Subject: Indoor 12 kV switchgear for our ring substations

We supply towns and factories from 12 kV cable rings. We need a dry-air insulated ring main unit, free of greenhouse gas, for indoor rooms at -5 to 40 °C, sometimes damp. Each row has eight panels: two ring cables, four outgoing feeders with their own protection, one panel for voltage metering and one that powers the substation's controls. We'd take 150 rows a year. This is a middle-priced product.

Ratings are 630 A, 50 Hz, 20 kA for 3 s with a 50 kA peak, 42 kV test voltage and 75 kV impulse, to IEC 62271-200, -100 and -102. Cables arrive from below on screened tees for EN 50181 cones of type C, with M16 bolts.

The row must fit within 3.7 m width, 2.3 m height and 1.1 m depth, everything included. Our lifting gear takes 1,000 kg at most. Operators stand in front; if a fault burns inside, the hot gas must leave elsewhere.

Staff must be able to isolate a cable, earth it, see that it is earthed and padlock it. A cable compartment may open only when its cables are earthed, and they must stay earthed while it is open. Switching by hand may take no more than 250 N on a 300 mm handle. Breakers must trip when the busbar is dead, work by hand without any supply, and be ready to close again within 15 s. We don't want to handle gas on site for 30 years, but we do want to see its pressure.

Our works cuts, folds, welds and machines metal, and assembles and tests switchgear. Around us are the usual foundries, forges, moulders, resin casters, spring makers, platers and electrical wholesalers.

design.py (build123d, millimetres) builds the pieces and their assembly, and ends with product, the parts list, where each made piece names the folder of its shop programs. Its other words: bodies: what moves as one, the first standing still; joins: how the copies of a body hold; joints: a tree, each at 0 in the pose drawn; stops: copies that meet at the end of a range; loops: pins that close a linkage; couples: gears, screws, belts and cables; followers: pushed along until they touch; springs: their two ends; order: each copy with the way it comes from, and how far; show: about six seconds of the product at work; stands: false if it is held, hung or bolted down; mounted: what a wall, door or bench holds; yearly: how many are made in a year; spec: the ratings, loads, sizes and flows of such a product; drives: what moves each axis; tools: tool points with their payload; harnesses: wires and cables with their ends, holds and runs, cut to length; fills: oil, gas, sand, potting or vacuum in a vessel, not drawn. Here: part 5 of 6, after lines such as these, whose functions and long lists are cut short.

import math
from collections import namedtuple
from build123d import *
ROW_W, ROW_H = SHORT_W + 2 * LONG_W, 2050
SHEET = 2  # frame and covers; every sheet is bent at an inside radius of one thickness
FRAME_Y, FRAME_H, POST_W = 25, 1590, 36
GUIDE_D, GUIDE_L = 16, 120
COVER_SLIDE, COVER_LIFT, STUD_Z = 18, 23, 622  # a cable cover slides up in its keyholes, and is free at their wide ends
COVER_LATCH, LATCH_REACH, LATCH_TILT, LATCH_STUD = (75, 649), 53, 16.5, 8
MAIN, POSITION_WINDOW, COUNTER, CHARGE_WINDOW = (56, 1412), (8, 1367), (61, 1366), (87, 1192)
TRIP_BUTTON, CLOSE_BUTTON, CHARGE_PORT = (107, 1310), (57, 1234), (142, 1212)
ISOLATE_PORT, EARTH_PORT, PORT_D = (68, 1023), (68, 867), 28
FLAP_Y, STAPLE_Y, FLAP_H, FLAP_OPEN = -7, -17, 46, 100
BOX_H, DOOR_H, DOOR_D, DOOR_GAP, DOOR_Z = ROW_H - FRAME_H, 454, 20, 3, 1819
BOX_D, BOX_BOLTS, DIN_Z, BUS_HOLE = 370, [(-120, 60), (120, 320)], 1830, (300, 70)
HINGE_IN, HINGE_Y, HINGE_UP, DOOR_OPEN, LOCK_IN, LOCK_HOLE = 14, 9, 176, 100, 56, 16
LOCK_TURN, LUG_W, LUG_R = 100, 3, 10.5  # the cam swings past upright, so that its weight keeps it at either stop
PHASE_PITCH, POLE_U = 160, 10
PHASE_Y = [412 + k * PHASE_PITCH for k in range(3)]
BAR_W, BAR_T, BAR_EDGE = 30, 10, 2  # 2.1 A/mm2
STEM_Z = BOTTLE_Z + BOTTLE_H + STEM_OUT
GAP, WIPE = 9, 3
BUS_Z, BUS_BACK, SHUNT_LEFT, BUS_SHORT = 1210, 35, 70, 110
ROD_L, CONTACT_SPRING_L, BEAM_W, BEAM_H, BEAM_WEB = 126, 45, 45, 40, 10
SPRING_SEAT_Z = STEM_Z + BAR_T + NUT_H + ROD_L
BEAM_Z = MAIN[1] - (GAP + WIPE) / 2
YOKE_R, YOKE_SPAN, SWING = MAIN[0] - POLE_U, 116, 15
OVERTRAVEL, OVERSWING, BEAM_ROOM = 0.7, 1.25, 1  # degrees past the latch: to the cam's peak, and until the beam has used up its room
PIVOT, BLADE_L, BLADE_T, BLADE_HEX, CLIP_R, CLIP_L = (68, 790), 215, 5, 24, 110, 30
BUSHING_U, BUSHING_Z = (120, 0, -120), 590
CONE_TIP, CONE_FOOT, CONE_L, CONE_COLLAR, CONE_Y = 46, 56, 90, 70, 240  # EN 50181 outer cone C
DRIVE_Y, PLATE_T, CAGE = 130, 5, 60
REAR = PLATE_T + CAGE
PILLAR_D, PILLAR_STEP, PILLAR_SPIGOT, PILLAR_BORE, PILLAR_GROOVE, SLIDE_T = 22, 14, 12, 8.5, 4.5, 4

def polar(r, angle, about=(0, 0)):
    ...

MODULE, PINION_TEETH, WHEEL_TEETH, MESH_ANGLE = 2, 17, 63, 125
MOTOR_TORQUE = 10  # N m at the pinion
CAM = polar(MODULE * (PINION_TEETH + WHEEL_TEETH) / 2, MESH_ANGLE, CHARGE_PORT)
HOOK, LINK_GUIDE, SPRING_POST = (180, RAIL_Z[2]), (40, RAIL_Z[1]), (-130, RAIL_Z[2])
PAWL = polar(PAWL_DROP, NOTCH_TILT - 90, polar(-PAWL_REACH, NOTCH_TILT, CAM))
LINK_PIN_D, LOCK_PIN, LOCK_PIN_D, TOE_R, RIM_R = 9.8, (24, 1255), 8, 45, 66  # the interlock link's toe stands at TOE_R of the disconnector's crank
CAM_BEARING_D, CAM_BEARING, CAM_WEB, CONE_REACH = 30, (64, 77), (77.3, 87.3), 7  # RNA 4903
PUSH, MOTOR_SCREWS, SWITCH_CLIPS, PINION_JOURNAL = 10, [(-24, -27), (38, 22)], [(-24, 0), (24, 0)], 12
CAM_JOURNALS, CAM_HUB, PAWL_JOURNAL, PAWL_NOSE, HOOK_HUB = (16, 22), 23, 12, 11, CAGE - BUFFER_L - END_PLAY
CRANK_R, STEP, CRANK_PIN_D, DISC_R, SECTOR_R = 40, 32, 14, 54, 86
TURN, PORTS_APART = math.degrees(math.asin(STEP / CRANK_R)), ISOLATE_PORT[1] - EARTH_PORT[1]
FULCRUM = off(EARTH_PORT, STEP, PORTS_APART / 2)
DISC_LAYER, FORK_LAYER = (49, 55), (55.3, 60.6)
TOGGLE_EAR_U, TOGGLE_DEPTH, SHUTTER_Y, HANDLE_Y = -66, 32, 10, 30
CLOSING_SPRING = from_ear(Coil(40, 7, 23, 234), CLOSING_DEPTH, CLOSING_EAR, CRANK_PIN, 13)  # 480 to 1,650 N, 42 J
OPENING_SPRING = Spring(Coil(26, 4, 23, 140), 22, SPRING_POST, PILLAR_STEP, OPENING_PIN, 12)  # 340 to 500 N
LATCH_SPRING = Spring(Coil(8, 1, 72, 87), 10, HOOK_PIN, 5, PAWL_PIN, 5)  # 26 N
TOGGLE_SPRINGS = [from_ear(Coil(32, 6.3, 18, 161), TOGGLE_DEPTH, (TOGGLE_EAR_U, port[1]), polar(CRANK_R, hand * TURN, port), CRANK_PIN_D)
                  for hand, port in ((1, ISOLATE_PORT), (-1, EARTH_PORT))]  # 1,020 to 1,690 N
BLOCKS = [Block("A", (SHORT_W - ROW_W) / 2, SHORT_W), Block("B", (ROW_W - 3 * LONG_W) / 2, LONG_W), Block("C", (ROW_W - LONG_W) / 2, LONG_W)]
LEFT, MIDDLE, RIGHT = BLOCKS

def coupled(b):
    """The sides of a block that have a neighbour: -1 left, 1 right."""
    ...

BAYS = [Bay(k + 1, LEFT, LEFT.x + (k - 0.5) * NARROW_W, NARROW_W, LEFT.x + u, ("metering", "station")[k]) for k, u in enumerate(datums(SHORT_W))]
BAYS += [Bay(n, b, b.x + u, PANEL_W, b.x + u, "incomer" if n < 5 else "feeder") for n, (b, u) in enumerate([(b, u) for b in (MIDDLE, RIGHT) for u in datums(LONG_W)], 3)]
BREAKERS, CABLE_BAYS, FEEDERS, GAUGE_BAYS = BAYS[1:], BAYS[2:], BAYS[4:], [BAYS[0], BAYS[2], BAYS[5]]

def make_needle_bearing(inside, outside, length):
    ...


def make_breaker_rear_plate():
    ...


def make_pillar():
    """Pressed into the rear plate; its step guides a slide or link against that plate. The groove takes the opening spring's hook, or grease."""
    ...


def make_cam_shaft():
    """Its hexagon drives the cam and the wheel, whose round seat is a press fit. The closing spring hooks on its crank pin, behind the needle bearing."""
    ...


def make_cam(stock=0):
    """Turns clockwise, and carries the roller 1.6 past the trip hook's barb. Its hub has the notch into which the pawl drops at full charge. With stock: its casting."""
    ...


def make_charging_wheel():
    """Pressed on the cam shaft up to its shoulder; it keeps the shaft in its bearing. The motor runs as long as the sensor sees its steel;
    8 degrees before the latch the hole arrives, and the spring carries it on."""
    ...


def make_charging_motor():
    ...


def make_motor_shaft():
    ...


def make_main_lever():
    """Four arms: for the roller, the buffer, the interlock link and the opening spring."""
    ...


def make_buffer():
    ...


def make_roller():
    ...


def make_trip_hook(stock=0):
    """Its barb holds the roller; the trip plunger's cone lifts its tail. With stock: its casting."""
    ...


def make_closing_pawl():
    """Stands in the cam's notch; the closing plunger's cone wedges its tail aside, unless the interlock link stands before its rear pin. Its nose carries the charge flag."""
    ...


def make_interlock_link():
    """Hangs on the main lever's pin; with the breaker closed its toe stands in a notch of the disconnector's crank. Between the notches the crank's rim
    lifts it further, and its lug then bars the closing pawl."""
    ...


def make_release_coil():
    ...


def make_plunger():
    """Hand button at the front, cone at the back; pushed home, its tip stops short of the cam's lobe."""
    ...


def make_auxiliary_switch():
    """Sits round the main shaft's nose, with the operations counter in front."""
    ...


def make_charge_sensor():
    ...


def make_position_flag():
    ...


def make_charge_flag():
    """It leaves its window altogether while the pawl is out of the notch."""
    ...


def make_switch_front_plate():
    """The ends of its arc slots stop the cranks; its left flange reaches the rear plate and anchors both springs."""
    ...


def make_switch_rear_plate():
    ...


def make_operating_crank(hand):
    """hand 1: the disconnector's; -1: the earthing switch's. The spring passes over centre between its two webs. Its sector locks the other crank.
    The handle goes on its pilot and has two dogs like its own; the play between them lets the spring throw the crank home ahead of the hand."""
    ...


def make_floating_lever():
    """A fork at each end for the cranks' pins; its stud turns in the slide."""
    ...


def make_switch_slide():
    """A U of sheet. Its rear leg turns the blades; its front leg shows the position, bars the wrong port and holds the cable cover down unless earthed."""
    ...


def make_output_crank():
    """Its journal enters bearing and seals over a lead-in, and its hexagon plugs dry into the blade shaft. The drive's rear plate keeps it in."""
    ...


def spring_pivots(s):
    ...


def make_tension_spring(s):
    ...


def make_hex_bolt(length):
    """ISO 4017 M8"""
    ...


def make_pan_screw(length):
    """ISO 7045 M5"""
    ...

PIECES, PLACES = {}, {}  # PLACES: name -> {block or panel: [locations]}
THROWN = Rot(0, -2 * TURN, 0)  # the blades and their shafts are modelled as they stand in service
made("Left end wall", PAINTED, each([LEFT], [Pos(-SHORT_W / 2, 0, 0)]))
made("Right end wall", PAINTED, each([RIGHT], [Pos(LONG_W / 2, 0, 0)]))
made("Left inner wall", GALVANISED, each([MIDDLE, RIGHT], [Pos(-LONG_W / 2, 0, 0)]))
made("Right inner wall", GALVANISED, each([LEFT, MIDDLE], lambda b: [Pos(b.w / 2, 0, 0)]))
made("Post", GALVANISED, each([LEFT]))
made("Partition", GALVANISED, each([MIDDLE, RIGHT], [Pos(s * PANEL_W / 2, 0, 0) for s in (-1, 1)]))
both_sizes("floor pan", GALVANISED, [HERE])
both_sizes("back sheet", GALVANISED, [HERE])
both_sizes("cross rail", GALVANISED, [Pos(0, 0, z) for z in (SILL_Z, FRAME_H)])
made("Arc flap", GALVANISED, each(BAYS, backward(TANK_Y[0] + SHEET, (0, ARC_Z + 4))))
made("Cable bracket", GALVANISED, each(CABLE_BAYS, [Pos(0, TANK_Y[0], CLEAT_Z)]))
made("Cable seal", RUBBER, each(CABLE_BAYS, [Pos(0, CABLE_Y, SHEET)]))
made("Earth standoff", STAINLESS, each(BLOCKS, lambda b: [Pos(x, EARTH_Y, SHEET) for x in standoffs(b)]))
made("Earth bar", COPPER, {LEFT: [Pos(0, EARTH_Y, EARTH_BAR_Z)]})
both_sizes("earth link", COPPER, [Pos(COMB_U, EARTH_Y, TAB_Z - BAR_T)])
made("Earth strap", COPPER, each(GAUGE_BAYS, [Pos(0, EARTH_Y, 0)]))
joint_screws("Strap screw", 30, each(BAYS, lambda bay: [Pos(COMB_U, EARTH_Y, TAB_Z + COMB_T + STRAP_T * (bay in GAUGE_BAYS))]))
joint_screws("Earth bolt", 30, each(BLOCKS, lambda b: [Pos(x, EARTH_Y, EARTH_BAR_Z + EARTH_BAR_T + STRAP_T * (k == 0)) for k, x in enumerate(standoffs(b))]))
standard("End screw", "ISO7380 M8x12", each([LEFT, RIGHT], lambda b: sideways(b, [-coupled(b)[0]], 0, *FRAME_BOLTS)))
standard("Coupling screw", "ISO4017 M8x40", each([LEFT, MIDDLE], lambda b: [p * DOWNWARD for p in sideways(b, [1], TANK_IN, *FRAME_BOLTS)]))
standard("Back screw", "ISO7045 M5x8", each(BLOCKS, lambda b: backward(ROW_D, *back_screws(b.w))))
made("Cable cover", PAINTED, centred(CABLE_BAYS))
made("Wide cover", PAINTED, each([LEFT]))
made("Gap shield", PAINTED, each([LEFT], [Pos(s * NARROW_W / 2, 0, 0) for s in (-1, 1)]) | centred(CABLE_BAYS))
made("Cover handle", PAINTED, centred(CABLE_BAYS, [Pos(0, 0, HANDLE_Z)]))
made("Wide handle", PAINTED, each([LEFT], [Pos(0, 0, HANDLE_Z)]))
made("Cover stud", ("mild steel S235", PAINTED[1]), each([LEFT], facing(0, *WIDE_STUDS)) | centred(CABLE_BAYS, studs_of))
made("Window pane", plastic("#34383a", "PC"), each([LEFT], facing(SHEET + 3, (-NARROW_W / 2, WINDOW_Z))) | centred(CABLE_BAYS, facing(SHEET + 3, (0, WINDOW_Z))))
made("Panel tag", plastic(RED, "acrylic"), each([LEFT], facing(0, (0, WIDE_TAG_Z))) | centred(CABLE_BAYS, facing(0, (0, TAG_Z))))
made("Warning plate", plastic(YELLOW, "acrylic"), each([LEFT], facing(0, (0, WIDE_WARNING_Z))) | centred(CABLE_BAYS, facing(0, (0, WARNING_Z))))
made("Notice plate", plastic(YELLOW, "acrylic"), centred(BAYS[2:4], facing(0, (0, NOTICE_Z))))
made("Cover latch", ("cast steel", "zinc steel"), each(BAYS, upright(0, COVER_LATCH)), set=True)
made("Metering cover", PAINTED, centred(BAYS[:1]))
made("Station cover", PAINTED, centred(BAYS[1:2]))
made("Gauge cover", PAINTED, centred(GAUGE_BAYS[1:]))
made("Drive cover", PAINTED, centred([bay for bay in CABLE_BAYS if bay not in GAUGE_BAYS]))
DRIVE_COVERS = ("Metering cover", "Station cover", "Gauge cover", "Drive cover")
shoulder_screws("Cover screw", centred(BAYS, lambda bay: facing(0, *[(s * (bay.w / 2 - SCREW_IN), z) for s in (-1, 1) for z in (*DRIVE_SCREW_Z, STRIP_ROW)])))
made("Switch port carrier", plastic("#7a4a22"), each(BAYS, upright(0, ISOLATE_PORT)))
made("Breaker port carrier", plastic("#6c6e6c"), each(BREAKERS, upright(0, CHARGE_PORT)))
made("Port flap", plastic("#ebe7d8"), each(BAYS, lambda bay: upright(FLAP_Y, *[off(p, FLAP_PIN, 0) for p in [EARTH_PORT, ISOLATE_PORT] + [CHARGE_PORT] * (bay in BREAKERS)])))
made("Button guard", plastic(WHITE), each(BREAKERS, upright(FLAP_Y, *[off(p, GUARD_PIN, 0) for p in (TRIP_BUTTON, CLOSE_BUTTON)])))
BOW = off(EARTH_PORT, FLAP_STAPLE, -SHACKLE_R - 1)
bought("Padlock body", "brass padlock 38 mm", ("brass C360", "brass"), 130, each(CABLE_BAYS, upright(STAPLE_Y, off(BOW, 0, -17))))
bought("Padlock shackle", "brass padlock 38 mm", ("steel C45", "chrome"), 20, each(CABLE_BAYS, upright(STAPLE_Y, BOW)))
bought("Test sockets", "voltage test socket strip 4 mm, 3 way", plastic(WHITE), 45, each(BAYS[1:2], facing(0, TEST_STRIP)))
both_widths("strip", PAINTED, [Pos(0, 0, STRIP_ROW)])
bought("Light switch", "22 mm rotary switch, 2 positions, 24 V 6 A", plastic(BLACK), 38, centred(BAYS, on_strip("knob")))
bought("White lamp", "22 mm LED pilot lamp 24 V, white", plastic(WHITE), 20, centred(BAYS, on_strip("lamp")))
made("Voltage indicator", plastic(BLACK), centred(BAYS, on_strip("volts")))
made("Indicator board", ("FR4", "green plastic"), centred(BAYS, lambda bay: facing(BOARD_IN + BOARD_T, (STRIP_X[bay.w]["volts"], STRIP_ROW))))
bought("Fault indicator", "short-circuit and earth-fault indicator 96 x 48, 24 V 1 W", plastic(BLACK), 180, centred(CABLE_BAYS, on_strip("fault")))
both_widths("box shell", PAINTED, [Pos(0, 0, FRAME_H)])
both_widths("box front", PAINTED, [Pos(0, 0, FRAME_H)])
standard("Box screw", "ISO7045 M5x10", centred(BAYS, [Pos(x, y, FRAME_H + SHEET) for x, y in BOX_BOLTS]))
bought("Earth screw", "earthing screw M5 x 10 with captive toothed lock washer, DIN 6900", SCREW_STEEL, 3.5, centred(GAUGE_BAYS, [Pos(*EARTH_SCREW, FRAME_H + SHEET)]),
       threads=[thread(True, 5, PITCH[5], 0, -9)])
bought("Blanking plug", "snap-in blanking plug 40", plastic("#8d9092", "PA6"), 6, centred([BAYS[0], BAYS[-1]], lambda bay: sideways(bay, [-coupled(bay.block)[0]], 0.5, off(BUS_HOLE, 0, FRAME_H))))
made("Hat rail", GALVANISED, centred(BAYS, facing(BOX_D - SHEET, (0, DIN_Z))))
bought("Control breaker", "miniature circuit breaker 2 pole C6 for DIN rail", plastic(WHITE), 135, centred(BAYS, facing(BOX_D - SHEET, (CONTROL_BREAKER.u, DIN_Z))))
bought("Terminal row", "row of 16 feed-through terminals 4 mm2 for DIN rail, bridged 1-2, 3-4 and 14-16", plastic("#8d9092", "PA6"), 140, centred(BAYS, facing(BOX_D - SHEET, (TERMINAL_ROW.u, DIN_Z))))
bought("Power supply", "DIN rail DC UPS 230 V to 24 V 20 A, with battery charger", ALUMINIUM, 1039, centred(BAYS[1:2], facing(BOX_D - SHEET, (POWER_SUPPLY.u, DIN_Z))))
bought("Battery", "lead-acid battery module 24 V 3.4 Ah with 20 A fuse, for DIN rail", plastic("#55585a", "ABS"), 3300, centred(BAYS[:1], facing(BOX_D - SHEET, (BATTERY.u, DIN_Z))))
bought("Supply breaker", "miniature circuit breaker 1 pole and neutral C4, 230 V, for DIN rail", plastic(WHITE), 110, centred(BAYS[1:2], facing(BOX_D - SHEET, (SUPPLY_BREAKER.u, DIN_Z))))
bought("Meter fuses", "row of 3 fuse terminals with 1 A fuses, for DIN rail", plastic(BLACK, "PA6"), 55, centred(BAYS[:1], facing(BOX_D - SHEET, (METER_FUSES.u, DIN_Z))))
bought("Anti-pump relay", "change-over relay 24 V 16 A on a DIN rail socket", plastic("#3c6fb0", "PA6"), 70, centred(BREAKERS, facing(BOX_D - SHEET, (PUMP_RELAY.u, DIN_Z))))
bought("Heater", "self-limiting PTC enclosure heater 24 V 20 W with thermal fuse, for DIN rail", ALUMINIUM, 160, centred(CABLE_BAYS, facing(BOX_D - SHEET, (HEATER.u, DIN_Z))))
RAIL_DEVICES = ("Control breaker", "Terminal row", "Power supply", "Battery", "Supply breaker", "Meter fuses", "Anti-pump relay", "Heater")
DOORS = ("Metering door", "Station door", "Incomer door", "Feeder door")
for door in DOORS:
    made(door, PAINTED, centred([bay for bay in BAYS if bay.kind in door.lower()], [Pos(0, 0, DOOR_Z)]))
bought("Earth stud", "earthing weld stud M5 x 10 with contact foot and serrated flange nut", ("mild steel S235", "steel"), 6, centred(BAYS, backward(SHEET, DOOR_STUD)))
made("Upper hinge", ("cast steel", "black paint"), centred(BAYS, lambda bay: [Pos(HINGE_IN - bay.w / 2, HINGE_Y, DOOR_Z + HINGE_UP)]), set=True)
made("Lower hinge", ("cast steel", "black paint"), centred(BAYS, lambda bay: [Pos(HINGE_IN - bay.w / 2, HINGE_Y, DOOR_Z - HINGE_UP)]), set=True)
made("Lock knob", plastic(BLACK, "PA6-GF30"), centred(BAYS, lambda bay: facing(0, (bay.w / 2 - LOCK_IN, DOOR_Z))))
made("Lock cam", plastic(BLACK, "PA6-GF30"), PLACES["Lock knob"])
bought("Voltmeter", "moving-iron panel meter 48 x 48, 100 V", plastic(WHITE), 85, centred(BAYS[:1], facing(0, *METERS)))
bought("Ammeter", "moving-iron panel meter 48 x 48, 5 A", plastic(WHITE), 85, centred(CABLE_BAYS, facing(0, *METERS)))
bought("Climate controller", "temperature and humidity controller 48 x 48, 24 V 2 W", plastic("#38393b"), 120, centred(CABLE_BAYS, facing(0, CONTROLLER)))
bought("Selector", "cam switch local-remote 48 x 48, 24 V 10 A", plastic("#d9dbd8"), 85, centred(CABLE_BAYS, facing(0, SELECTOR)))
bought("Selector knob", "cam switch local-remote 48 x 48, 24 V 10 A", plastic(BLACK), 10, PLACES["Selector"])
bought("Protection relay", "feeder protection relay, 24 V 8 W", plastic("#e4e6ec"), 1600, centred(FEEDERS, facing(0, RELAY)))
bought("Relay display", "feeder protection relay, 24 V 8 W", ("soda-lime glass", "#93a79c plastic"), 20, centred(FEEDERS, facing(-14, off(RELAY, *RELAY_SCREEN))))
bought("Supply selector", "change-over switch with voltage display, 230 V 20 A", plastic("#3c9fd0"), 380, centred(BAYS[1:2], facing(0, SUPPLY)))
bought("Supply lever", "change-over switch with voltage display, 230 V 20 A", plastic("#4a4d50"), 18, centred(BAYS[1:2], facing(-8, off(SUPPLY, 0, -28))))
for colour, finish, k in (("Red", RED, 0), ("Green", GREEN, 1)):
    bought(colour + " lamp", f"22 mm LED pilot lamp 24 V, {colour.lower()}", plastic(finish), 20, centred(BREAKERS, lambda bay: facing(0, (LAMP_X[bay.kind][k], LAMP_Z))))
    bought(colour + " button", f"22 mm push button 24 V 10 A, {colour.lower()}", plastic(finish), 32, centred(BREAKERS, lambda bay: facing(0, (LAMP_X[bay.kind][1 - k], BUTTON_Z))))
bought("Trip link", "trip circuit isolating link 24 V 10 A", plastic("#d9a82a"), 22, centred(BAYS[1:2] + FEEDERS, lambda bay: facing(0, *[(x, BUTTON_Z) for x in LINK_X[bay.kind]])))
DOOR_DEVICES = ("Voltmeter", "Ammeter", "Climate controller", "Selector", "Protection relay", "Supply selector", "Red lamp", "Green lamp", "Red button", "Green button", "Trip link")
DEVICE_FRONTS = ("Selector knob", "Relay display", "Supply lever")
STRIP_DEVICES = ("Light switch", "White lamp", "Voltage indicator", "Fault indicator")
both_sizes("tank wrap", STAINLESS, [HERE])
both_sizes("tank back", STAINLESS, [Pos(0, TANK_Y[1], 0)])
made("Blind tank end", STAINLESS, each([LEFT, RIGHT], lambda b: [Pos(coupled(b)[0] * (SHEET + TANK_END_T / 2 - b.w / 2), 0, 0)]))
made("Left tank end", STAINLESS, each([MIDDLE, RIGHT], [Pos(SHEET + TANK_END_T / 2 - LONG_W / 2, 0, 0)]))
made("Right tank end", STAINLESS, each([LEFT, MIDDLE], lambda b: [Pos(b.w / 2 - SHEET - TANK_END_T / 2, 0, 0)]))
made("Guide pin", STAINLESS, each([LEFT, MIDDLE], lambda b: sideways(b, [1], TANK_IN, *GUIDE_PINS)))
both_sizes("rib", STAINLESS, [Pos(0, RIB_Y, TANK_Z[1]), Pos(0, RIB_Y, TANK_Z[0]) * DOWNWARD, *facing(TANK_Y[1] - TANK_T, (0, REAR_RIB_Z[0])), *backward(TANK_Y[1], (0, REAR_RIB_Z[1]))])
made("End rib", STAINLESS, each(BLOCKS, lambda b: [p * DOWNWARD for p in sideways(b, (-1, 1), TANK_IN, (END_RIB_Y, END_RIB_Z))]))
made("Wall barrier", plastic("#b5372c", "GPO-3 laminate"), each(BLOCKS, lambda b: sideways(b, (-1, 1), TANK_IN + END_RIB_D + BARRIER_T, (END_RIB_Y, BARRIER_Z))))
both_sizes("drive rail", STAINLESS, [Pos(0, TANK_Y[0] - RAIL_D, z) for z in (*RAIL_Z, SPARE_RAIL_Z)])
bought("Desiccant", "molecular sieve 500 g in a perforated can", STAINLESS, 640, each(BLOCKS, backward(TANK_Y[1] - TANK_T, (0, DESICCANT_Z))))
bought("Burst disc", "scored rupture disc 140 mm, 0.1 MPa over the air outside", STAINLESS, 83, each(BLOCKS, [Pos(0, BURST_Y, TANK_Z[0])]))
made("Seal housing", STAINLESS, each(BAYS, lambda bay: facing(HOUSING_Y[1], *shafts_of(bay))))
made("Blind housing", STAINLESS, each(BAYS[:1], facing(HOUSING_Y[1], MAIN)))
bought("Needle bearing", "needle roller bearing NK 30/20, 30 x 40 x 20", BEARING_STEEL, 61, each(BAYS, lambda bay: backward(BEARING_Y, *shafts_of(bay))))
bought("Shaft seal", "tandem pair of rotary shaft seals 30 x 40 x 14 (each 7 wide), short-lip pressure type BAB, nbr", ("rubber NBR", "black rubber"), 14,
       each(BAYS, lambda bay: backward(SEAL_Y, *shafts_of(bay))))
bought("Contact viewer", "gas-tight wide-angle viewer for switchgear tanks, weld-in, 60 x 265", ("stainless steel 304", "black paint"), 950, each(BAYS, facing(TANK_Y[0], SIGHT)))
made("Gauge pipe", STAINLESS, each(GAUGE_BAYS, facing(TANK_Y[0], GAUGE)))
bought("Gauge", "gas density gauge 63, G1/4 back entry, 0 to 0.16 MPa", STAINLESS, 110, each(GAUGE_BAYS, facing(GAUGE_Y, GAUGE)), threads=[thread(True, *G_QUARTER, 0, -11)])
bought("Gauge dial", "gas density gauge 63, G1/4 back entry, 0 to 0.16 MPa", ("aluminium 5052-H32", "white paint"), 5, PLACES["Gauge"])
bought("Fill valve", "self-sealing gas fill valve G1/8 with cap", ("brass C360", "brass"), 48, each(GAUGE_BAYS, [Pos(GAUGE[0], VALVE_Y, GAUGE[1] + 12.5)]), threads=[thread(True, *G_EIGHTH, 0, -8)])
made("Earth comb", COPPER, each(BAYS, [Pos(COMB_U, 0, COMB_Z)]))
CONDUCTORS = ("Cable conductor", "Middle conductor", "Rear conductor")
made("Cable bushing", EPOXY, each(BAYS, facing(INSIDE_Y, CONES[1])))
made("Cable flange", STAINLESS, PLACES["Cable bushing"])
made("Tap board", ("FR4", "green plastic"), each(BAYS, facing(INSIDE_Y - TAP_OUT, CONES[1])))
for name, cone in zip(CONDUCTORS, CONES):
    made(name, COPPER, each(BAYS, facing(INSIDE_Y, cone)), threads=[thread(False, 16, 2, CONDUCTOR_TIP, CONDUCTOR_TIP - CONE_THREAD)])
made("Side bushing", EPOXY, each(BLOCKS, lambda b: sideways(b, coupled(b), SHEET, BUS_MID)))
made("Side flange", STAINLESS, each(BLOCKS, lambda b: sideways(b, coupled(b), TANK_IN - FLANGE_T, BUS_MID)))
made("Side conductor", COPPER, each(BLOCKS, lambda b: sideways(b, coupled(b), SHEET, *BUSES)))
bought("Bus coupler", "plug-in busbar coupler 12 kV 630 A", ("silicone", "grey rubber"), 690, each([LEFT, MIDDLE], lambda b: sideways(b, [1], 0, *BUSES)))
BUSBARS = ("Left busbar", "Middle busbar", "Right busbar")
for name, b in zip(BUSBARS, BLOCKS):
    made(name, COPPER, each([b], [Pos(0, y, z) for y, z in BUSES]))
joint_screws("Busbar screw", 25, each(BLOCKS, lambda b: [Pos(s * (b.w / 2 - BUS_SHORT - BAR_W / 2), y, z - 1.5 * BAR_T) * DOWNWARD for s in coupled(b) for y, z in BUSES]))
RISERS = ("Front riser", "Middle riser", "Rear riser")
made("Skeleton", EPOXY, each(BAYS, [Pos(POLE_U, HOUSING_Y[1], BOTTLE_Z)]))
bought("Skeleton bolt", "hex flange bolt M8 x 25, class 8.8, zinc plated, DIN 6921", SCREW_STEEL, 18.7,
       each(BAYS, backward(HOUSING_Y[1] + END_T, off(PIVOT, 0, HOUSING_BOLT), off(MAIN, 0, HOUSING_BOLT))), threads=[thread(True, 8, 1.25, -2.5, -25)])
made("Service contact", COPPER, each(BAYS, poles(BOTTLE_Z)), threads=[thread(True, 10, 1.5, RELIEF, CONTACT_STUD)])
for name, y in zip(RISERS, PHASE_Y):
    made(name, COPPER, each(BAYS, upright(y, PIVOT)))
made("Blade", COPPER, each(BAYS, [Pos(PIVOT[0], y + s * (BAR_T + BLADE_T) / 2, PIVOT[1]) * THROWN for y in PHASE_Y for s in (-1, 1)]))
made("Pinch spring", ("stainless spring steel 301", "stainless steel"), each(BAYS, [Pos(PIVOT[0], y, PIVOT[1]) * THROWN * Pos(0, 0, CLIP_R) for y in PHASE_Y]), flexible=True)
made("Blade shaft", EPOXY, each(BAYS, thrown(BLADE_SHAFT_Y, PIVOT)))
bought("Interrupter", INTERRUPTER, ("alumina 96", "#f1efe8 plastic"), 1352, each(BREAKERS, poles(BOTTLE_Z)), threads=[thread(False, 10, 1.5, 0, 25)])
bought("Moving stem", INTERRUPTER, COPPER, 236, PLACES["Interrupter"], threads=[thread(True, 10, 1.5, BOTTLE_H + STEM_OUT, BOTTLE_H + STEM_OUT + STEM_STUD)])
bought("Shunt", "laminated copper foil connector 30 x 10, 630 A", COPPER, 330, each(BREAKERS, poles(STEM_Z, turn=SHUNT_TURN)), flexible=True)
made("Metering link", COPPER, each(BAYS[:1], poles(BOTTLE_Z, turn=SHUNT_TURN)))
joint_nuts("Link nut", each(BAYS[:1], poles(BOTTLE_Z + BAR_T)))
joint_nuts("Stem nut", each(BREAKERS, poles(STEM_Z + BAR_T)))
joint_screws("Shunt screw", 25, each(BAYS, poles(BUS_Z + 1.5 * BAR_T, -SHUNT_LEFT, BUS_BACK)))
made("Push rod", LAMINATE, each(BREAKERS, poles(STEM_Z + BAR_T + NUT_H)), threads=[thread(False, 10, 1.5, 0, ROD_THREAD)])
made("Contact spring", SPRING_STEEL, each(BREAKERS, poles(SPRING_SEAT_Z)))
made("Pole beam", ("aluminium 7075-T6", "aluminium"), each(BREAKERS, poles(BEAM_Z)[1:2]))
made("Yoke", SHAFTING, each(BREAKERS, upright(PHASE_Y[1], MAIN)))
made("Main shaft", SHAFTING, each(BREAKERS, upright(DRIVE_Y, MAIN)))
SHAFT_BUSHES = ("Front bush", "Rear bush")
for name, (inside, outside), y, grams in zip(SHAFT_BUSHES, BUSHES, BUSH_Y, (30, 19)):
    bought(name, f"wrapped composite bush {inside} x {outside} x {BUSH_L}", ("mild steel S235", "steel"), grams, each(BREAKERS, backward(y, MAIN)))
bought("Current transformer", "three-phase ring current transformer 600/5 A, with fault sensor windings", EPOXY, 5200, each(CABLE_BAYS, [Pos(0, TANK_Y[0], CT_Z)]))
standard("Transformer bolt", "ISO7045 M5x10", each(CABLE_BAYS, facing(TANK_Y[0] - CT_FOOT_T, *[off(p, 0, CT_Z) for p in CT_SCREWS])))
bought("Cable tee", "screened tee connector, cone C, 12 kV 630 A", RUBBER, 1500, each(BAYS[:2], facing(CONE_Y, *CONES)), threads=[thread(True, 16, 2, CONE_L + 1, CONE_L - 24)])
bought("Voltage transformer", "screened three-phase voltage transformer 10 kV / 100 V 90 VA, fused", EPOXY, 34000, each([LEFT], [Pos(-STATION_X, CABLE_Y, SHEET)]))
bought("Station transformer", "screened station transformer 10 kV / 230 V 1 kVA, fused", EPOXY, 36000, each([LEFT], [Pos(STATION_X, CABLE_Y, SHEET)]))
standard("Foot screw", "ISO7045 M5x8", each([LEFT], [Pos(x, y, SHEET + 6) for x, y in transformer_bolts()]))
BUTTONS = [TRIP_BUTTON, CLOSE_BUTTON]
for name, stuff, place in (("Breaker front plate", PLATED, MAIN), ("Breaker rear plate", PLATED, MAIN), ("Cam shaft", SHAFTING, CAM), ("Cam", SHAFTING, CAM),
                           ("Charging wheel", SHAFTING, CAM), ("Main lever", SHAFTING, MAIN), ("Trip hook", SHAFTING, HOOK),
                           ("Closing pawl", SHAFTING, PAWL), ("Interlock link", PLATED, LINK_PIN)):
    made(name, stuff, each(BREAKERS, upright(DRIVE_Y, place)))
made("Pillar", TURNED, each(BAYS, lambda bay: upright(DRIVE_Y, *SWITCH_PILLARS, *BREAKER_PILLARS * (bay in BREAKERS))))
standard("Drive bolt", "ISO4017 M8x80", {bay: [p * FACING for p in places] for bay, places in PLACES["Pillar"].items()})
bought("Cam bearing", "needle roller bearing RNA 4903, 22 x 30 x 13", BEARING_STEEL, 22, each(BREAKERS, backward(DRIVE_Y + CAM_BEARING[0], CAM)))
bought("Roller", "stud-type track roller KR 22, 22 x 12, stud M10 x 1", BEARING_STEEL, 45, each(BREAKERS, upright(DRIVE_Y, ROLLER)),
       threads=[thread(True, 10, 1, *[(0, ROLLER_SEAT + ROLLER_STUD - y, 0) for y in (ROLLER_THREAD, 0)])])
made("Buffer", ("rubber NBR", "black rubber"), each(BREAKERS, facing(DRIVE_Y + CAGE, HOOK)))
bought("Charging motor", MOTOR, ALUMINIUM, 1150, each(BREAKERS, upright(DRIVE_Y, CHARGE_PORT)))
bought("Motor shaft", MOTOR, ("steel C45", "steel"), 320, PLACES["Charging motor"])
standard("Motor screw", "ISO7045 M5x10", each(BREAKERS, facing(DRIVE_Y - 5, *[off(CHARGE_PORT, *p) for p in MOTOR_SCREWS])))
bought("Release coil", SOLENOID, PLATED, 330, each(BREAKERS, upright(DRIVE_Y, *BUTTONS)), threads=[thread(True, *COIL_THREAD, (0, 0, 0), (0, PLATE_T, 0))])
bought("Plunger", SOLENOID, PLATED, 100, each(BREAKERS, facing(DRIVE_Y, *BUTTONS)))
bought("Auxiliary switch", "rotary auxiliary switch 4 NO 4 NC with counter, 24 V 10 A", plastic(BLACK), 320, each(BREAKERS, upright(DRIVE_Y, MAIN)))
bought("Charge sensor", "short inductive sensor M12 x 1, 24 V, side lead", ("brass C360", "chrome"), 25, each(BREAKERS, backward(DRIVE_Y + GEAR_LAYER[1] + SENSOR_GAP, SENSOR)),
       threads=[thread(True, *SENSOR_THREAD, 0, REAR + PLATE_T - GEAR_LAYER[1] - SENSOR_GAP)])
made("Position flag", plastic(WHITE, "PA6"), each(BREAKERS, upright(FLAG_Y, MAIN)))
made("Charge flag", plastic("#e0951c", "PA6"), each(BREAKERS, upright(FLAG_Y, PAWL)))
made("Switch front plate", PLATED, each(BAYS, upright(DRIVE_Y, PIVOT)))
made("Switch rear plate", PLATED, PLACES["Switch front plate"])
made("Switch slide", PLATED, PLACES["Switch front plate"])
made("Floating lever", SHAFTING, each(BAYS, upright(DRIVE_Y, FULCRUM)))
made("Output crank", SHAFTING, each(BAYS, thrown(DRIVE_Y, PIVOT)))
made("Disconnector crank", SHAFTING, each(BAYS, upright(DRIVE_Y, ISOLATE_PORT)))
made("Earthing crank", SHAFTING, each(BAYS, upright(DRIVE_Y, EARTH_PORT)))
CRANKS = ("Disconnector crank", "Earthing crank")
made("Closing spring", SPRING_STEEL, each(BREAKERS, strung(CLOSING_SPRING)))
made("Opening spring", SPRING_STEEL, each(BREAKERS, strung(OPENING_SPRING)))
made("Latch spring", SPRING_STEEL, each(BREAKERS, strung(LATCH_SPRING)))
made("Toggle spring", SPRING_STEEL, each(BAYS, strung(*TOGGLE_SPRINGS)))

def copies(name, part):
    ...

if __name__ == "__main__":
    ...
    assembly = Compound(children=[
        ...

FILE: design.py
        *copies("Breaker rear plate", make_breaker_rear_plate()),  # Breaker rear plate
        *copies("Cam shaft", make_cam_shaft()),  # Cam shaft
        *copies("Cam", make_cam()),  # Cam
        *copies("Charging wheel", make_charging_wheel()),  # Charging wheel
        *copies("Main lever", make_main_lever()),  # Main lever
        *copies("Trip hook", make_trip_hook()),  # Trip hook
        *copies("Closing pawl", make_closing_pawl()),  # Closing pawl
        *copies("Interlock link", make_interlock_link()),  # Interlock link
        *copies("Pillar", make_pillar()),  # Pillar
        *copies("Drive bolt", make_hex_bolt(80)),  # Drive bolt
        *copies("Cam bearing", make_needle_bearing(CAM_JOURNALS[1], CAM_BEARING_D, CAM_BEARING[1] - CAM_BEARING[0])),  # Cam bearing
        *copies("Roller", make_roller()),  # Roller
        *copies("Buffer", make_buffer()),  # Buffer
        *copies("Charging motor", make_charging_motor()),  # Charging motor
        *copies("Motor shaft", make_motor_shaft()),  # Motor shaft
        *copies("Motor screw", make_pan_screw(10)),  # Motor screw
        *copies("Release coil", make_release_coil()),  # Release coil
        *copies("Plunger", make_plunger()),  # Plunger
        *copies("Auxiliary switch", make_auxiliary_switch()),  # Auxiliary switch
        *copies("Charge sensor", make_charge_sensor()),  # Charge sensor
        *copies("Position flag", make_position_flag()),  # Position flag
        *copies("Charge flag", make_charge_flag()),  # Charge flag
        *copies("Switch front plate", make_switch_front_plate()),  # Switch front plate
        *copies("Switch rear plate", make_switch_rear_plate()),  # Switch rear plate
        *copies("Switch slide", make_switch_slide()),  # Switch slide
        *copies("Floating lever", make_floating_lever()),  # Floating lever
        *copies("Output crank", make_output_crank()),  # Output crank
        *copies("Disconnector crank", make_operating_crank(1)),  # Disconnector crank
        *copies("Earthing crank", make_operating_crank(-1)),  # Earthing crank
        *copies("Closing spring", make_tension_spring(CLOSING_SPRING)),  # Closing spring
        *copies("Opening spring", make_tension_spring(OPENING_SPRING)),  # Opening spring
        *copies("Latch spring", make_tension_spring(LATCH_SPRING)),  # Latch spring
        *copies("Toggle spring", make_tension_spring(TOGGLE_SPRINGS[0])),  # Toggle spring
    ])


# ======== How the pieces hold together and move

def of(owners, *names):
    """The copies of these pieces that belong to a block or panel, or to a list of them."""
    owners = owners if isinstance(owners, list) else [owners]
    return [f"{name}-{k}" for name in names for k, owner in enumerate((o for o, places in PLACES[name].items() for _ in places), 1) if owner in owners]


def one(owner, *names):
    return of(owner, *names)[0]


def every(*names):
    return of(BLOCKS + BAYS, *names)


def sized(name):
    return "Short " + name, "Long " + name


def widths(name):
    return "Narrow " + name, name.capitalize()


def point(bay, place, y=DRIVE_Y):
    return [bay.x + place[0], y, place[1]]


BODIES, JOINS, JOINTS, STOPS, LOOPS, COUPLES, FOLLOWERS, SPRINGS, DRIVES = {"frame": []}, [], [], [], [], [], [], [], []
LEFT_WALLS, RIGHT_WALLS = ("Left end wall", "Left inner wall"), ("Right inner wall", "Right end wall")
OUT, IN, RISE, SINK, RIGHTWARD, LEFTWARD = [0, -1, 0], [0, 1, 0], [0, 0, 1], [0, 0, -1], [1, 0, 0], [-1, 0, 0]  # about OUT is anticlockwise from the front


def join(how, first, others):
    JOINS.extend([other, first, how] for other in others)


def join_pairs(how, these, those):
    JOINS.extend([a, b, how] for a, b in zip(these, those))


def joint(name, kind, members, at, axis, span=None, on="frame", stops=(), **more):
    """A body and the joint that moves it, under one name. stops: (value, copy, copy)."""
    BODIES[name] = members
    JOINTS.append({"name": name, "type": kind, "on": on, "moves": name, "at": at, "axis": axis, **({"range": span} if span else {}), **more})
    STOPS.extend({"joint": name, "at": value, "between": pair} for value, *pair in stops)


def in_slot(pinned, slotted, at, along):
    LOOPS.append({"between": [slotted, pinned], "at": at, "axis": IN, "type": "slot", "along": along})


def hooked(bay, copy, spring, first, second):
    a, b = (list(end + Vector(bay.x, 0, 0)) for end in spring_pivots(spring))
    SPRINGS.append({"copy": copy, "from": [first, a], "to": [second, b]})


def flaps(bay):
    """(what, copy, point of its pin)"""
    pins = [list(place.position) for place in PLACES["Port flap"][bay] + PLACES["Button guard"].get(bay, [])]
    return zip(("earthing flap", "disconnector flap", "charging flap", "trip guard", "closing guard"), of(bay, "Port flap", "Button guard"), pins)


def connect_block(b):
    bays = [bay for bay in BAYS if bay.block == b]
    wrap, back, floor = one(b, *sized("tank wrap")), one(b, *sized("tank back")), one(b, *sized("floor pan"))
    ends = [one(b, "Left tank end", "Blind tank end"), one(b, "Right tank end", "Blind tank end")]
    join("weld", wrap, [back, *ends, *of(b, *sized("rib"))[:2], *of(b, *sized("drive rail"), "Burst disc"), *of(bays, "Seal housing", "Blind housing", "Contact viewer", "Gauge pipe")])
    join("weld", back, [*ends, *of(b, *sized("rib"))[2:]])
    join("solder", wrap, of(bays, "Earth comb"))  # silver braze, by torch
    join("weld", wrap, of(bays, "Cable flange"))
    for k, s in enumerate(coupled(b)):
        join("weld", ends[s > 0], [of(b, "Side flange")[k], one(b, "Right inner wall" if s > 0 else "Left inner wall")])
        join("overmould", of(b, "Side flange")[k], [of(b, "Side bushing")[k]])
        join_pairs("overmould", [of(b, "Side bushing")[k]] * 3, of(b, "Side conductor")[3 * k:])
    join("weld", ends[1], of(b, "Guide pin"))
    join_pairs("weld", of(b, "End rib"), ends)
    join_pairs("glue", of(b, "Wall barrier"), of(b, "End rib"))
    join("weld", back, of(b, "Desiccant"))
    for wall in of(b, *LEFT_WALLS, *RIGHT_WALLS, "Post", "Partition"):
        join("weld", wall, [floor, *of(b, *sized("cross rail"))])
    join("weld", floor, of(bays, "Cable bracket", "Arc flap") + of(b, "Earth standoff"))
    join("glue", floor, of(bays, "Cable seal"))


def connect_front(bay):
    n, owner = bay.n, LEFT if bay.block == LEFT else bay
    cover = one(owner, "Wide cover", "Cable cover")
    if bay.kind != "station":  # panel 2 shares the wide cover of panel 1
        plates = of(owner, "Window pane", "Panel tag", "Warning plate", "Notice plate")
        fittings = of(owner, "Cover handle", "Wide handle", "Cover stud", "Gap shield")
        join("weld", cover, fittings)
        join("glue", cover, plates)
        joint(f"cable cover {n}", "slide", [cover, *fittings, *plates], [bay.mid, 0, STUD_Z], RISE, [0, COVER_SLIDE], lifts_off=True, holds_by="hand")
    latch, slide = of(bay, "Cover latch", "Switch slide")
    joint(f"cover latch {n}", "hinge", [latch], point(bay, COVER_LATCH, FRAME_Y - 1), OUT, [0, LATCH_TILT], stops=[(LATCH_TILT, latch, slide)])
    FOLLOWERS.append({"joint": f"cover latch {n}", "between": [latch, cover, slide], "toward": 1})

    cover = one(bay, *DRIVE_COVERS)
    join("glue", cover, of(bay, "Switch port carrier", "Breaker port carrier"))
    join("snap", cover, of(bay, "Test sockets"))
    join("linked", one(bay, "Switch port carrier"), of(bay, "Padlock shackle"))
    for what, flap, pin in flaps(bay):
        if what != "earthing flap" or bay not in CABLE_BAYS:  # those are padlocked
            joint(f"{what} {n}", "hinge", [flap], pin, SINK, [0, FLAP_OPEN], stops=[(FLAP_OPEN, flap, cover)])

    join("snap", one(bay, *widths("strip")), of(bay, *STRIP_DEVICES))
    join("glue", one(bay, "Voltage indicator"), of(bay, "Indicator board"))
    box, door = one(bay, *widths("box front")), one(bay, *DOORS)
    join("weld", one(bay, *widths("box shell")), [box, one(bay, "Hat rail")])
    join("snap", one(bay, "Hat rail"), of(bay, *RAIL_DEVICES))
    join("snap", box, of(bay, "Blanking plug"))
    join("stake", box, of(bay, "Upper hinge", "Lower hinge"))
    join("weld", door, of(bay, "Earth stud"))
    join("snap", door, of(bay, *DOOR_DEVICES))
    join("press", one(bay, "Lock cam"), of(bay, "Lock knob"))
    joint(f"door {n}", "hinge", [door, *of(bay, "Earth stud", *DOOR_DEVICES, *DEVICE_FRONTS)], [bay.mid - bay.w / 2 + HINGE_IN, HINGE_Y, DOOR_Z], SINK, [0, DOOR_OPEN],
          stops=[(DOOR_OPEN, door, hinge) for hinge in of(bay, "Upper hinge", "Lower hinge")], after={f"lock {n}": LOCK_TURN})
    joint(f"lock {n}", "hinge", of(bay, "Lock knob", "Lock cam"), [bay.mid + bay.w / 2 - LOCK_IN, 0, DOOR_Z], OUT, [0, LOCK_TURN], on=f"door {n}",
          stops=[(end, one(bay, "Lock knob"), door) for end in (0, LOCK_TURN)])


def connect_switch(bay):
    n, plate = bay.n, one(bay, "Switch front plate")
    disconnector, earthing, slide, lever, blades = (f"{name} {n}" for name in ("disconnector", "earthing switch", "slide", "floating lever", "blades"))
    join_pairs("overmould", of(bay, "Skeleton") * 3 + of(bay, "Cable bushing") * 5, of(bay, "Service contact", "Cable flange", "Tap board", *CONDUCTORS))
    join_pairs("solder", of(bay, *RISERS), of(bay, *CONDUCTORS))  # silver braze, in a jig
    join_pairs("press", of(bay, "Needle bearing", "Shaft seal"), of(bay, "Seal housing") * 2)
    join("press", one(bay, "Switch rear plate"), of(bay, "Pillar")[:2])
    join_pairs("snap", [clip for clip in of(bay, "Pinch spring") for _ in range(2)], of(bay, "Blade"))
    unlocked = {earthing: 2 * TURN} | ({f"trip button {n}": PUSH, f"breaker {n}": SWING} if bay in BREAKERS else {})
    for k, (name, hand, port, after) in enumerate(((disconnector, 1, ISOLATE_PORT, unlocked), (earthing, -1, EARTH_PORT, {disconnector: 0}))):
        crank = one(bay, CRANKS[k])
        joint(name, "hinge", [crank], point(bay, port), [0, hand, 0], [0, 2 * TURN], stops=[(0, crank, plate), (2 * TURN, crank, plate)], after=after)
        hooked(bay, of(bay, "Toggle spring")[k], TOGGLE_SPRINGS[k], "frame", name)
        in_slot(name, lever, point(bay, polar(CRANK_R, hand * (TURN - 90), port), DRIVE_Y + sum(FORK_LAYER) / 2), RISE)
    joint(slide, "slide", of(bay, "Switch slide"), point(bay, EARTH_PORT, DRIVE_Y + REAR), LEFTWARD, [0, 2 * STEP])
    joint(lever, "hinge", of(bay, "Floating lever"), point(bay, FULCRUM, DRIVE_Y + REAR), IN, on=slide)
    joint(blades, "hinge", of(bay, "Output crank", "Blade shaft", "Blade", "Pinch spring"), point(bay, PIVOT), IN, [0, 2 * TURN])
    in_slot(blades, slide, point(bay, polar(CRANK_R, TURN - 90, PIVOT), DRIVE_Y + REAR - SLIDE_T / 2), RISE)


def connect_breaker(bay):
    n, lever, roller, hook, pawl = bay.n, *of(bay, "Main lever", "Roller", "Trip hook", "Closing pawl")
    breaker, beam, contacts, link, cam, motor = (f"{name} {n}" for name in ("breaker", "beam", "contacts", "interlock", "cam shaft", "motor"))
    join("press", one(bay, "Main shaft"), of(bay, "Position flag"))
    join("press", one(bay, "Cam shaft"), of(bay, "Charging wheel"))
    join("press", pawl, of(bay, "Charge flag"))
    join("press", one(bay, "Breaker rear plate"), of(bay, "Pillar")[2:] + of(bay, "Cam bearing"))
    join("glue", one(bay, "Skeleton"), of(bay, *SHAFT_BUSHES))
    join_pairs("glue", of(bay, "Push rod"), of(bay, "Stem nut"))
    join("press", of(bay, "Pillar")[2], of(bay, "Buffer"))
    join("snap", one(bay, "Breaker front plate"), of(bay, "Auxiliary switch"))
    joint(breaker, "hinge", of(bay, "Main shaft", "Yoke", "Main lever", "Roller", "Position flag"), point(bay, MAIN), IN, [-OVERSWING, SWING],
          stops=[(SWING, lever, one(bay, "Buffer"))], after={f"trip button {n}": PUSH}, holds_by=[hook, roller])
    joint(beam, "slide", of(bay, "Pole beam"), point(bay, (POLE_U, BEAM_Z), PHASE_Y[1]), RISE, [-BEAM_ROOM, GAP + WIPE])
    in_slot(breaker, beam, point(bay, polar(YOKE_R, 180 + SWING / 2, MAIN), PHASE_Y[1] - YOKE_SPAN / 2), RIGHTWARD)
    joint(contacts, "slide", of(bay, "Moving stem", "Stem nut", "Push rod"), point(bay, (POLE_U, STEM_Z), PHASE_Y[0]), RISE, [0, GAP])  # the beam lifts all three together
    FOLLOWERS.append({"joint": contacts, "between": [one(bay, "Push rod"), one(bay, "Pole beam")], "toward": -1})
    for y, spring, shunt in zip(PHASE_Y, of(bay, "Contact spring"), of(bay, "Shunt")):
        SPRINGS.append({"copy": spring, "from": [contacts, point(bay, (POLE_U, SPRING_SEAT_Z), y)], "to": [beam, point(bay, (POLE_U, SPRING_SEAT_Z + CONTACT_SPRING_L), y)]})
        SPRINGS.append({"copy": shunt, "from": ["frame", point(bay, (POLE_U - SHUNT_LEFT, BUS_Z + BAR_T), y + BUS_BACK)],  # its leaves flex with the stem
                        "to": [contacts, point(bay, (POLE_U, STEM_Z + BAR_T / 2), y)]})
    joint(link, "slide", of(bay, "Interlock link"), point(bay, LINK_GUIDE, DRIVE_Y + REAR - SLIDE_T / 2), RISE, [-1.5, RIM_R - TOE_R + 1])
    FOLLOWERS.append({"joint": link, "between": [one(bay, "Interlock link"), lever, one(bay, CRANKS[0])], "toward": -1})
    for what, plunger, place in zip(("trip button", "closing button"), of(bay, "Plunger"), BUTTONS):
        joint(f"{what} {n}", "slide", [plunger], point(bay, place), IN, [0, PUSH])
    joint(f"hook {n}", "hinge", [hook], point(bay, HOOK), IN, [0, 16])
    joint(f"pawl {n}", "hinge", [pawl, one(bay, "Charge flag")], point(bay, PAWL), IN, [0, 8])
    for name, latch, plunger, held in zip(("hook", "pawl"), (hook, pawl), of(bay, "Plunger"), of(bay, "Roller", "Cam")):
        FOLLOWERS.append({"joint": f"{name} {n}", "between": [latch, plunger, held], "toward": -1})
    joint(cam, "hinge", of(bay, "Cam shaft", "Cam", "Charging wheel"), point(bay, CAM), IN)
    joint(motor, "hinge", of(bay, "Motor shaft"), point(bay, CHARGE_PORT), OUT, after={f"closing button {n}": PUSH, breaker: -OVERTRAVEL})
    COUPLES.append({"follows": cam, "drive": motor, "ratio": PINION_TEETH / WHEEL_TEETH, "between": of(bay, "Charging wheel", "Motor shaft")})
    DRIVES.append({"joint": motor, "by": of(bay, "Charging motor", "Motor shaft"), "rated": MOTOR_TORQUE, "peak": 25, "speed": 180, "brake": False})
    hooked(bay, one(bay, "Closing spring"), CLOSING_SPRING, "frame", cam)
    hooked(bay, one(bay, "Opening spring"), OPENING_SPRING, "frame", breaker)
    hooked(bay, one(bay, "Latch spring"), LATCH_SPRING, f"hook {n}", f"pawl {n}")


for b in BLOCKS:
    connect_block(b)
for bay in BAYS:
    connect_front(bay)
    connect_switch(bay)
for bay in BREAKERS:
    connect_breaker(bay)


# ======== Order of assembly

def put(these, way=None, travel=0, **more):
    return [{"put": these, **({"from": way, "travel": travel} if way else {}), **more}] if these else []


def in_turn(owners, way, travel, *names):
    return [step for name in names for step in put(of(owners, name), way, travel)]


def group(name, steps, way=None, travel=0, **more):
    return [{"group": name, "steps": steps}] + put(["@" + name], way, travel, **more)


def cast(inserts, castings, way):
    return put(castings) + put(inserts, way, 300)

def build_poles(bay):
    """A skeleton with its cable bushing, blades and interrupters. The blade shaft is threaded through from the front. The earth comb goes in held between the blades, which aligns it."""
    bushing = put(of(bay, *CONDUCTORS)) + put(of(bay, *RISERS), IN, 20) + in_turn(bay, OUT, 130, "Cable flange", "Tap board") + put(of(bay, "Cable bushing"), OUT, 600)  # cast round them
    steps = cast(of(bay, "Service contact"), of(bay, "Skeleton"), SINK) + put(of(bay, "Front bush"), OUT, 230) + put(of(bay, "Rear bush"), IN, 190)
    steps += group(f"cable bushing {bay.n}", bushing, SINK, 260) + put(of(bay, "Blade"), LEFTWARD, 200) + put(of(bay, "Blade shaft"), OUT, 700)
    steps += put(of(bay, "Pinch spring"), list(THROWN.x_axis.direction), 60) + put(of(bay, "Earth comb"), LEFTWARD, 100)
    return steps + put(of(bay, "Interrupter", "Moving stem"), RISE, 450)


def build_core(b, bays):
    steps = [step for k, bay in enumerate(bays) for step in group(f"poles {bay.n}", build_poles(bay), k and RIGHTWARD, 100)]
    steps += put(of(b, *BUSBARS), RIGHTWARD, b.w) + in_turn(bays, RISE, 450, "Metering link", "Shunt", "Shunt screw", "Stem nut", "Push rod", "Contact spring")
    steps += put(of(bays, "Link nut"), path=[[0, 0, 15], [-300, 0, 0]]) + put(of(bays, "Pole beam"), path=[[0, -20, 0], [0, 0, 100]])
    return steps + put(of(bays, "Yoke"), path=[[45, 0, 0], [0, 0, 100]]) + put(of(bays, "Main shaft"), OUT, 720)


def build_tank(b, bays):
    steps = put(of(b, *sized("tank wrap")))
    for k, (end, inward, outward) in enumerate((("Left tank end", RIGHTWARD, LEFTWARD), ("Right tank end", LEFTWARD, RIGHTWARD))):
        lined = put([one(b, end, "Blind tank end")]) + put([of(b, "End rib")[k]], inward, 30) + put([of(b, "Wall barrier")[k]], inward, 30)
        steps += group(f"{end.lower()} {b.name}", lined, outward, 50)
    roof, floor, inner, rear = of(b, *sized("rib"))
    steps += put([roof], RISE, 180) + put([floor, *of(b, "Burst disc")], SINK, 100) + put(of(b, "Guide pin"), path=[[-GUIDE_L - 5, 0, 0], [0, 0, 130]])
    steps += put(of(bays, "Seal housing", "Blind housing", "Contact viewer", "Gauge pipe"), OUT, 80) + put(of(b, *sized("drive rail")), OUT, 280)
    steps += group(f"core {b.name}", build_core(b, bays), IN, 950) + put(of(bays, "Skeleton bolt"), path=[[0, 30, 0], [80, 0, 0], [0, 700, 0]])
    for k, s in enumerate(coupled(b)):  # the side bushings go in from outside, and are welded where the busbars place them
        way, three = [s, 0, 0], slice(3 * k, 3 * k + 3)
        bushing = put(of(b, "Side conductor")[three]) + put([of(b, "Side flange")[k]], way, 20) + put([of(b, "Side bushing")[k]], way, 160)
        steps += group(f"side bushing {b.name}{k + 1}", bushing, way, 280) + put(of(b, "Busbar screw")[three], path=[[0, 0, -60], [s * 70, 0, 0], [0, 700, 0]])
    back = put(of(b, *sized("tank back"))) + put([rear], IN, 40) + put([inner, *of(b, "Desiccant")], OUT, 50)
    steps += group(f"tank back {b.name}", back, IN, 80) + put(of(bays, "Fill valve"), path=[[0, 0, 20], [0, -150, 0]])
    steps += put(of(b, *sized("earth link")) + of(bays, "Earth strap"), OUT, 300) + put(of(bays, "Strap screw"), path=[[0, 0, 40], [0, -280, 0]])
    return steps + in_turn(bays, OUT, 360, "Shaft seal", "Needle bearing", "Output crank")


def build_switch_drive(bay):
    steps = put(of(bay, "Switch rear plate")) + put(of(bay, "Switch slide"), OUT, 30) + put(of(bay, "Pillar")[:2], OUT, 200)
    steps += put(of(bay, "Floating lever"), path=[[0, -8, 0], [-200, 0, 0]]) + put(of(bay, *CRANKS), path=[[0, -15.5, 0], [-250, 0, 0]]) + put(of(bay, "Toggle spring"), LEFTWARD, 200)
    return steps + put(of(bay, "Switch front plate"), path=[[0, SHUTTER_Y + SLIDE_T + 0.5 - DRIVE_Y, 0], [-250, 0, 0]])


def build_breaker_drive(bay):
    steps = put(of(bay, "Breaker rear plate")) + in_turn(bay, IN, 140, "Cam bearing", "Charge sensor", "Cam shaft", "Closing spring")
    steps += put(of(bay, "Interlock link"), OUT, 100) + put(of(bay, "Pillar")[2:], OUT, 100)
    steps += in_turn(bay, OUT, 220, "Buffer", "Charging wheel", "Main lever", "Roller", "Cam", "Trip hook", "Closing pawl", "Opening spring", "Latch spring", "Breaker front plate")
    return steps + put(of(bay, "Release coil", "Plunger"), OUT, 200) + put(of(bay, "Auxiliary switch"), OUT, 200)


def build_block(b):
    """The tank with its drives, then the frame round it."""
    bays = [bay for bay in BAYS if bay.block == b]
    steps = build_tank(b, bays)
    for bay in bays:
        if bay in BREAKERS:
            steps += group(f"breaker drive {bay.n}", build_breaker_drive(bay), OUT, 300) + put(of(bay, "Drive bolt")[2:], OUT, 85)
        steps += group(f"switch drive {bay.n}", build_switch_drive(bay), OUT, 260) + put(of(bay, "Drive bolt")[:2], OUT, 85)
    steps += put(of(bays, "Charging motor", "Motor shaft"), OUT, 220) + put(of(bays, "Motor screw"), OUT, 200)
    steps += put(of(bays, "Position flag", "Charge flag"), OUT, 60) + in_turn(bays, OUT, 60, "Gauge", "Gauge dial")
    sill, head = of(b, *sized("cross rail"))
    posts = put(of(b, "Post", "Partition")) + put([sill], RISE, 1000) + put([head], RISE, 60) + put(of(bays, "Cover latch"), OUT, 60)
    floor = put(of(b, *sized("floor pan"))) + put(of(b, "Earth standoff"), RISE, 460) + put(of(bays, "Cable bracket"), OUT, 300) + put(of(bays, "Arc flap"), IN, 40)
    floor += put(of(bays, "Cable seal"), path=[[0, 0, 30], [0, -250, 0]]) + in_turn(bays, OUT, 300, "Current transformer", "Transformer bolt")
    steps += group(f"front frame {b.name}", posts, path=[[0, 0, -25], [0, -280, 0]]) + group(f"floor {b.name}", floor, SINK, 460)
    return steps + put(of(b, *LEFT_WALLS), LEFTWARD, 60) + put(of(b, *RIGHT_WALLS), RIGHTWARD, 160) + put(of(b, "End screw"), [-coupled(b)[0], 0, 0], 30)


def build_front():
    steps = []
    for bay in BAYS:
        box = put(of(bay, *widths("box shell"))) + put(of(bay, "Hat rail", *widths("box front")), OUT, 480) + put(of(bay, *RAIL_DEVICES), OUT, 480)
        steps += group(f"relay box {bay.n}", box, RISE, 480) + put(of(bay, "Blanking plug"), [-coupled(bay.block)[0], 0, 0], 20)
    steps += put(every("Box screw", "Earth screw"), path=[[0, 0, 40], [0, -450, 0]]) + put(every("Lock cam"), path=[[-30, 0, 0], [0, -60, 0]])
    for bay in BAYS:
        owner = LEFT if bay.kind == "metering" else bay
        door = put(of(bay, *DOORS)) + put(of(bay, "Earth stud"), IN, 30) + put(of(bay, *DOOR_DEVICES), OUT, 130) + put(of(bay, *DEVICE_FRONTS), OUT, 40)
        door += put(of(bay, "Upper hinge"), path=[[0, 0, -6], [0, 130, 0]]) + put(of(bay, "Lower hinge"), path=[[0, 0, 6], [0, 130, 0]])
        strip = put(of(bay, *widths("strip"))) + put(of(bay, *STRIP_DEVICES), OUT, 90) + put(of(bay, "Indicator board"), IN, 80)
        lower = put(of(owner, "Wide cover", "Cable cover")) + put(of(owner, "Window pane"), IN, 40)
        lower += put(of(owner, "Cover handle", "Wide handle", "Cover stud", "Gap shield", "Panel tag", "Warning plate", "Notice plate"), OUT, 40)
        upper = put(of(bay, *DRIVE_COVERS)) + put(of(bay, "Switch port carrier", "Breaker port carrier"), IN, 60) + put(of(bay, "Test sockets"), OUT, 60)
        steps += group(f"relay door {bay.n}", door, OUT, 150) + group(f"strip {bay.n}", strip, OUT, 120)
        steps += group(f"lower cover {bay.n}", lower, path=[[0, 0, COVER_LIFT], [0, -80, 0]]) if lower else []
        steps += group(f"upper cover {bay.n}", upper, OUT, 80)
        for _, flap, pin in flaps(bay):
            steps += put([flap], turn={"at": pin, "axis": SINK, "angle": 60}, path=[[0, 0, 26], [0, -60, 0]])
    steps += put(every("Cover screw", "Lock knob"), OUT, 80)
    for bay in CABLE_BAYS:
        steps += put(of(bay, "Padlock shackle"), turn={"at": point(bay, BOW, STAPLE_Y), "axis": IN, "angle": 90}, path=[[32, 0, 0], [0, -40, 0]])
    return steps + put(every("Padlock body"), path=[[0, 0, -12], [0, -40, 0]])


def build_row():
    steps = group("block A", build_block(LEFT))
    for standing, b in zip(BLOCKS, BLOCKS[1:]):
        screws = of(standing, "Coupling screw")
        steps += put(of(standing, "Bus coupler"), RIGHTWARD, 100) + group(f"block {b.name}", build_block(b), RIGHTWARD, 130)
        steps += put(screws[::2], path=[[-70, 0, 0], [0, 0, -60], [0, 700, 0]]) + put(screws[1::2], path=[[-50, 0, 0], [0, 0, 170]])
    steps += put(every("Earth bar"), LEFTWARD, ROW_W) + put(every("Earth bolt"), path=[[0, 0, 30], [25, 0, 0], [0, -280, 0]])
    for bay, transformer, across in zip(BAYS, every("Voltage transformer", "Station transformer"), (-10, 10)):  # each is shifted in behind the post, and pushed home with its tees
        steps += put([transformer, *of(bay, "Cable tee")], path=[[0, -CONE_L - 2, 0], [across, 0, 0], [0, -220, 0]])
    steps += put(every("Foot screw"), path=[[0, 0, 20], [0, -120, 0]])
    for b in BLOCKS:
        steps += put(of(b, *sized("back sheet")), path=[[0, 0, 80], [0, 800, 0]])
    return steps + put(every("Back screw"), IN, 20) + build_front()


# ======== Wiring

# Terminal row: 1, 2 +24 V; 3, 4 0 V; 5 trip; 6 close; 7 on; 8 off; 9 remote; 10 alarm; 11 to 13 a transformer's phases; 14 its star point; 15, 16 earth.
# The door's wires enter it from above, the panel's from below.
SIGNAL, PLUS, MINUS, EARTH = "1 mm2 grey", "1 mm2 red", "1 mm2 blue", "2.5 mm2 green-yellow"
PHASES, STAR = {1: "2.5 mm2 brown", 2: "2.5 mm2 black", 3: "2.5 mm2 grey"}, "2.5 mm2 blue"  # IEC 60445
LIE, LIE_THIN = 8, 5  # the middle of a trunk and of a branch over the sheet
DOOR_TRUNK_Z, SERVICE = 1703, 50  # SERVICE: the slack that lets a cover come off
BOX_BACK_Y, BOX_FLOOR_Z, DROP_U = BOX_D - SHEET, FRAME_H + SHEET, BUSHING_U[2] / 2
HARNESSES = []
